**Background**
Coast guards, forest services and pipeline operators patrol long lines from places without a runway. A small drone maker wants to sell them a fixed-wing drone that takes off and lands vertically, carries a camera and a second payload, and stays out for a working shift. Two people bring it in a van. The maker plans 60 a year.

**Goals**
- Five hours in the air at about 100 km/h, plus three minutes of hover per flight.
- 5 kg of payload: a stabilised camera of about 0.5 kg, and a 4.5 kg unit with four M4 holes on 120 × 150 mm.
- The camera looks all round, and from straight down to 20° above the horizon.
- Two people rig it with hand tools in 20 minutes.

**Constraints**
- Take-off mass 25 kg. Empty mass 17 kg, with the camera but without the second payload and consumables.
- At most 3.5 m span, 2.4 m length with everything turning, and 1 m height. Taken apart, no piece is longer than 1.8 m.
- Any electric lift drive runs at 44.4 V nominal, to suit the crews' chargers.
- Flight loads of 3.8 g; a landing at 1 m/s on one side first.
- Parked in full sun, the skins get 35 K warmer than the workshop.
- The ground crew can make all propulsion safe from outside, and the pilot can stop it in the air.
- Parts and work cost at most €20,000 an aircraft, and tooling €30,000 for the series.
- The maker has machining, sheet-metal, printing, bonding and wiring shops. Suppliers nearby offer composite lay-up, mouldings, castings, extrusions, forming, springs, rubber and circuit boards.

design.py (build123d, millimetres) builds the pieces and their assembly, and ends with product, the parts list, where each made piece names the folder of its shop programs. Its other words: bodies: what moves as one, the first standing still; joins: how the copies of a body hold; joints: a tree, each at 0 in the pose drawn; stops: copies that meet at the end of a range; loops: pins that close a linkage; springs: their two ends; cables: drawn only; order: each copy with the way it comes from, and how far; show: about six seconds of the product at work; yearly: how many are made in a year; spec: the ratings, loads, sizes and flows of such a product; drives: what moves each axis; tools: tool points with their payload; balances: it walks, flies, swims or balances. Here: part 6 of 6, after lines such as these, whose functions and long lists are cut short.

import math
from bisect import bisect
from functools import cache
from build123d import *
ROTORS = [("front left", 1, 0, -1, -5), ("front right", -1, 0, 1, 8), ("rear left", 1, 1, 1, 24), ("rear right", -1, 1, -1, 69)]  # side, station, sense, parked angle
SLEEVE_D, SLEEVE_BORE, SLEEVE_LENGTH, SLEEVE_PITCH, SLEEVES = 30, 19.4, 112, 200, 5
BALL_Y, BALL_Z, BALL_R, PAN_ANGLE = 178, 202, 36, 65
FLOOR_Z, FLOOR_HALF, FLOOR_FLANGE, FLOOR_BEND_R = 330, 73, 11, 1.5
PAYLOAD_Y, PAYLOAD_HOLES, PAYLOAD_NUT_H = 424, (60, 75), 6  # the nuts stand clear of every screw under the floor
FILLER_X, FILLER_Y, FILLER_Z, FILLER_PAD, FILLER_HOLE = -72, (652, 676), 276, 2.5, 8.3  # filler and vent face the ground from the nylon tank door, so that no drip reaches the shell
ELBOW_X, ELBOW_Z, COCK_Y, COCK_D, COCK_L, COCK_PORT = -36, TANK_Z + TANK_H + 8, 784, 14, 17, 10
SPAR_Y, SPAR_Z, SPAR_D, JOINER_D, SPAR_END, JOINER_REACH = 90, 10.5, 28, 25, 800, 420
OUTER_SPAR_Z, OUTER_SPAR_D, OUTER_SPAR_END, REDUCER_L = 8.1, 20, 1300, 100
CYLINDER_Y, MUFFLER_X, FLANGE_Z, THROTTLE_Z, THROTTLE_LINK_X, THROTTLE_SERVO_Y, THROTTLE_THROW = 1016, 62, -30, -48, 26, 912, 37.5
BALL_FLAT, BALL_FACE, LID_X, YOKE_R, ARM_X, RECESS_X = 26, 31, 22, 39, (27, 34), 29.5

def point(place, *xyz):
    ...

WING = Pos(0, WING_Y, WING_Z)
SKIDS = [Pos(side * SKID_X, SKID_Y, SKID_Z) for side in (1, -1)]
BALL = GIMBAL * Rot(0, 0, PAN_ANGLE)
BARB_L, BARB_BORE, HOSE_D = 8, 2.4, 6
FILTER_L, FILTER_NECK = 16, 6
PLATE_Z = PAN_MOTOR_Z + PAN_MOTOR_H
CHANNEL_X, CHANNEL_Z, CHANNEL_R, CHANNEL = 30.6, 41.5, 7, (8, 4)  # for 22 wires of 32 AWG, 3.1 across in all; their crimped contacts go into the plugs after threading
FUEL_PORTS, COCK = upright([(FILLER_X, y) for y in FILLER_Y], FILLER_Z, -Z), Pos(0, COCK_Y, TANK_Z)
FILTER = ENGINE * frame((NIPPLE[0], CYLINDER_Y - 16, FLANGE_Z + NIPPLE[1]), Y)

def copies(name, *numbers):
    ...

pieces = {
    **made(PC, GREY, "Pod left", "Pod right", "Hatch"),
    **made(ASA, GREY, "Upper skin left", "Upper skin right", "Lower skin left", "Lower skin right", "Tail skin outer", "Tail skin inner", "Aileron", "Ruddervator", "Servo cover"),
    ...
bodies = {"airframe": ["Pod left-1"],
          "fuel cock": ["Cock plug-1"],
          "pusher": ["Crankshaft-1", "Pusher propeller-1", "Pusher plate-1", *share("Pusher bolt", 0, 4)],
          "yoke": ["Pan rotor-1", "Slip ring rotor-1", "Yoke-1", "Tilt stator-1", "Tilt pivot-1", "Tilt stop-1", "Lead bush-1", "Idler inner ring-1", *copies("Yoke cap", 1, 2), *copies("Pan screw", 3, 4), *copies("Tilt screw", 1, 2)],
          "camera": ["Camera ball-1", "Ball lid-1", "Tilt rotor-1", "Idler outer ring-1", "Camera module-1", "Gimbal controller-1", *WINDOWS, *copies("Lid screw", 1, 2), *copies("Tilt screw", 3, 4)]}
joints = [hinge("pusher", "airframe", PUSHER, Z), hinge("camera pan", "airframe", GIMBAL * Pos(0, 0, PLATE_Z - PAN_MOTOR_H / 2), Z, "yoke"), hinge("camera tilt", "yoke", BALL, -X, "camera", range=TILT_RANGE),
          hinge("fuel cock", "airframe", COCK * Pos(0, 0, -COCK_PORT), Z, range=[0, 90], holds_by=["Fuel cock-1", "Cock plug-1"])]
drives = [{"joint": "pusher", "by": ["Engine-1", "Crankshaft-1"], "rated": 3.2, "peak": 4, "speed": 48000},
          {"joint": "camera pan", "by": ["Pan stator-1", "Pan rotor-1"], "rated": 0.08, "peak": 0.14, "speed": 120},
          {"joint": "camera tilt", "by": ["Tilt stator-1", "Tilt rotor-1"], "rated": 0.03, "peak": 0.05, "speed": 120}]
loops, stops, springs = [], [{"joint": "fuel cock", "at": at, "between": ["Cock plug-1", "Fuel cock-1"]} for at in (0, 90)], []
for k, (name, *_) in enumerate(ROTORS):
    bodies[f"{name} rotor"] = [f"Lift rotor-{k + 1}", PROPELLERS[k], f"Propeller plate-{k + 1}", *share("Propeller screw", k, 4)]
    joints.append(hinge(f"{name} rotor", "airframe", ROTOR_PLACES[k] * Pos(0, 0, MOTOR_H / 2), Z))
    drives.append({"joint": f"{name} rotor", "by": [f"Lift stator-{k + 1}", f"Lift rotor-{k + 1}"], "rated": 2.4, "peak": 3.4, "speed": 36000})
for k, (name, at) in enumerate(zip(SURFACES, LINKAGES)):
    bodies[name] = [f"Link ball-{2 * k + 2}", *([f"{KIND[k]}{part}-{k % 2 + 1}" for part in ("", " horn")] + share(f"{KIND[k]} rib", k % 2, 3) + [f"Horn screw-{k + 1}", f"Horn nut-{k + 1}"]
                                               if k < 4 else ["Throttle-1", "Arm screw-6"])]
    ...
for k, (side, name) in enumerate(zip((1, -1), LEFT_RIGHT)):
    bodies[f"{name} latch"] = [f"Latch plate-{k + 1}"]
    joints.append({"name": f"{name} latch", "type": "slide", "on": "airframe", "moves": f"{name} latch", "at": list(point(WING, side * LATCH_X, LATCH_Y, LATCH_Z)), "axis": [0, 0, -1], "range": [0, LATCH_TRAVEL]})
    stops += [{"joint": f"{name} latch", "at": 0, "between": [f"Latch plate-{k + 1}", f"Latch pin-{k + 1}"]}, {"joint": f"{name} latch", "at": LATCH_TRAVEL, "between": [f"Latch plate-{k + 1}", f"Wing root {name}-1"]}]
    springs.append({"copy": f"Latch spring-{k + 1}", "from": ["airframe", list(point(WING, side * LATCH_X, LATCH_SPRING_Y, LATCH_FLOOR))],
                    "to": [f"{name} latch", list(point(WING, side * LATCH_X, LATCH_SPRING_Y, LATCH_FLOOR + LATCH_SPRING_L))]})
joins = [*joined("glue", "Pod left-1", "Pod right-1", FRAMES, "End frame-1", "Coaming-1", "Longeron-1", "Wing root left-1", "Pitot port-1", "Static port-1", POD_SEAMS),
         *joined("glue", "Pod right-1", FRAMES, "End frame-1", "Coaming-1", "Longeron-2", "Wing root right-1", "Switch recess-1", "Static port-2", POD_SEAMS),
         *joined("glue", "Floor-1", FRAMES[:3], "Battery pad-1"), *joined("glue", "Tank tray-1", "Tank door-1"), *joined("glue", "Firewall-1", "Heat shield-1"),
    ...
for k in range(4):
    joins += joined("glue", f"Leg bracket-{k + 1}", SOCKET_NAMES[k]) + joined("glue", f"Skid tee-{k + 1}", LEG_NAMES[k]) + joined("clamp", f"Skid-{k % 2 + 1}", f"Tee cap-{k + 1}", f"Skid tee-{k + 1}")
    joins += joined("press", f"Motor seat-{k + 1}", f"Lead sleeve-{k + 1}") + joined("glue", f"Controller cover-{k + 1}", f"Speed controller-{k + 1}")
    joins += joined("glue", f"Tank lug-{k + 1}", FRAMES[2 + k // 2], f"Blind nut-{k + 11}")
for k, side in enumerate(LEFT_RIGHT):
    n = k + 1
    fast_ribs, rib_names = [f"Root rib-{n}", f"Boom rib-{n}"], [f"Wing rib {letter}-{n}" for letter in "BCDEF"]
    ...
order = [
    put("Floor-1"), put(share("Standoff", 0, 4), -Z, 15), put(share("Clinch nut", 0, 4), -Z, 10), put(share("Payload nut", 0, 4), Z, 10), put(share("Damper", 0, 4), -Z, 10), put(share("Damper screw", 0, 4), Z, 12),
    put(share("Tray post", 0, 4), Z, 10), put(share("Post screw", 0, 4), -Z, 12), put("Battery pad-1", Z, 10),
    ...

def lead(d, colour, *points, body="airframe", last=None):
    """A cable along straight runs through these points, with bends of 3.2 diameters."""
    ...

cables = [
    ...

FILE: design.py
    *(lead(1.1, colour, *(point(BALL, s * x, y, z) for x, z in ((0, PLATE_Z - 28), (0, CHANNEL_Z), (CHANNEL_X, CHANNEL_Z), (CHANNEL_X, 16), (34, 9), (34, 0), (end, 0))), body="yoke", last=last)
      for s, end, last in ((1, ARM_X[0], "yoke"), (-1, 12, "camera")) for colour, y in (("red", 1.15), ("orange", 0), ("black", -1.15))),
]

SPIN = {f"{name} rotor": sense for name, _, _, sense, _ in ROTORS}
product = {
    "name": "Twin-boom VTOL fixed-wing drone", "yearly": 60, "balances": True,
    "pieces": pieces, "bodies": bodies, "joins": joins, "joints": joints, "loops": loops, "stops": stops, "springs": springs, "drives": drives, "cables": cables, "order": order,
    "tools": [{"on": "Floor-1", "at": [0, PAYLOAD_Y, FLOOR_Z], "payload_kg": 4.5}],  # on the four payload nuts; the camera is the rest of the 5 kg
    "show": [{"move": {"left aileron": 20, "right aileron": -20, "left ruddervator": 50, "right ruddervator": 50, "camera pan": -PAN_ANGLE}, "seconds": 1},
             {"move": {**{name: 1080 * sense for name, sense in SPIN.items()}, "left aileron": 0, "right aileron": 0, "left ruddervator": 25, "right ruddervator": 25, "camera tilt": -90}, "seconds": 2, "steady": True},
             {"move": {**{name: 1800 * sense for name, sense in SPIN.items()}, "throttle": -THROTTLE_THROW, "pusher": 720, "camera tilt": -30}, "seconds": 1.5, "steady": True},
             {"move": {"pusher": 2160, "left aileron": -20, "right aileron": 20, "left ruddervator": 10, "right ruddervator": 40, "camera pan": 115}, "seconds": 1.5, "steady": True}],
    # Motors, plugs, wing and gear are sized for a take-off at up to 28.5 kg.
    # Loads: full thrust of two diagonal rotors; payload, fuel and the outer wing's lift at 3.8 g; the pusher's thrust; a landing at 1 m/s, on a skid's end sleeves
    "spec": {"grams": 17000, "size": [3160, 1863, 858], "volts": 44.4,
             "flows": [{"of": "petrol", "bar": 0.1, "in": [ELBOW_X - BARB_L, FILLER_Y[0], ELBOW_Z], "out": list(point(COCK, 0, COCK_D / 2 + BARB_L - 2, -COCK_PORT)), "bore": 2,
                        "open": {"fuel cock": 0}, "shut": {"fuel cock": 90}},
                       {"of": "petrol", "bar": 0.1, "in": list(point(FILTER, 0, 0, 2 - FILTER_L - BARB_L)), "out": list(point(FILTER, 0, 0, FILTER_NECK - 2)), "bore": 2}],
             "loads": [*({"on": name, "newtons": 110, "way": [0, 0, 1]} for name in copies("Motor seat", 1, 4)),
                       {"on": "Floor-1", "newtons": 170, "way": [0, 0, -1], "at": [PAYLOAD_HOLES[0], PAYLOAD_Y, FLOOR_Z]}, {"on": "Tank tray-1", "newtons": 140, "way": [0, 0, -1]},
                       {"on": "Outer spar-1", "newtons": 222, "way": [0, 0, 1], "at": list(point(WING, 1080, SPAR_Y, OUTER_SPAR_Z))}, {"on": "Engine-1", "newtons": 90, "way": [0, -1, 0]},
                       *({"on": "Skid-1", "newtons": 650, "way": [0, 0, 1], "at": list(point(SKIDS[0], 0, end * 2 * SLEEVE_PITCH, 0))} for end in (-1, 1))]},
}
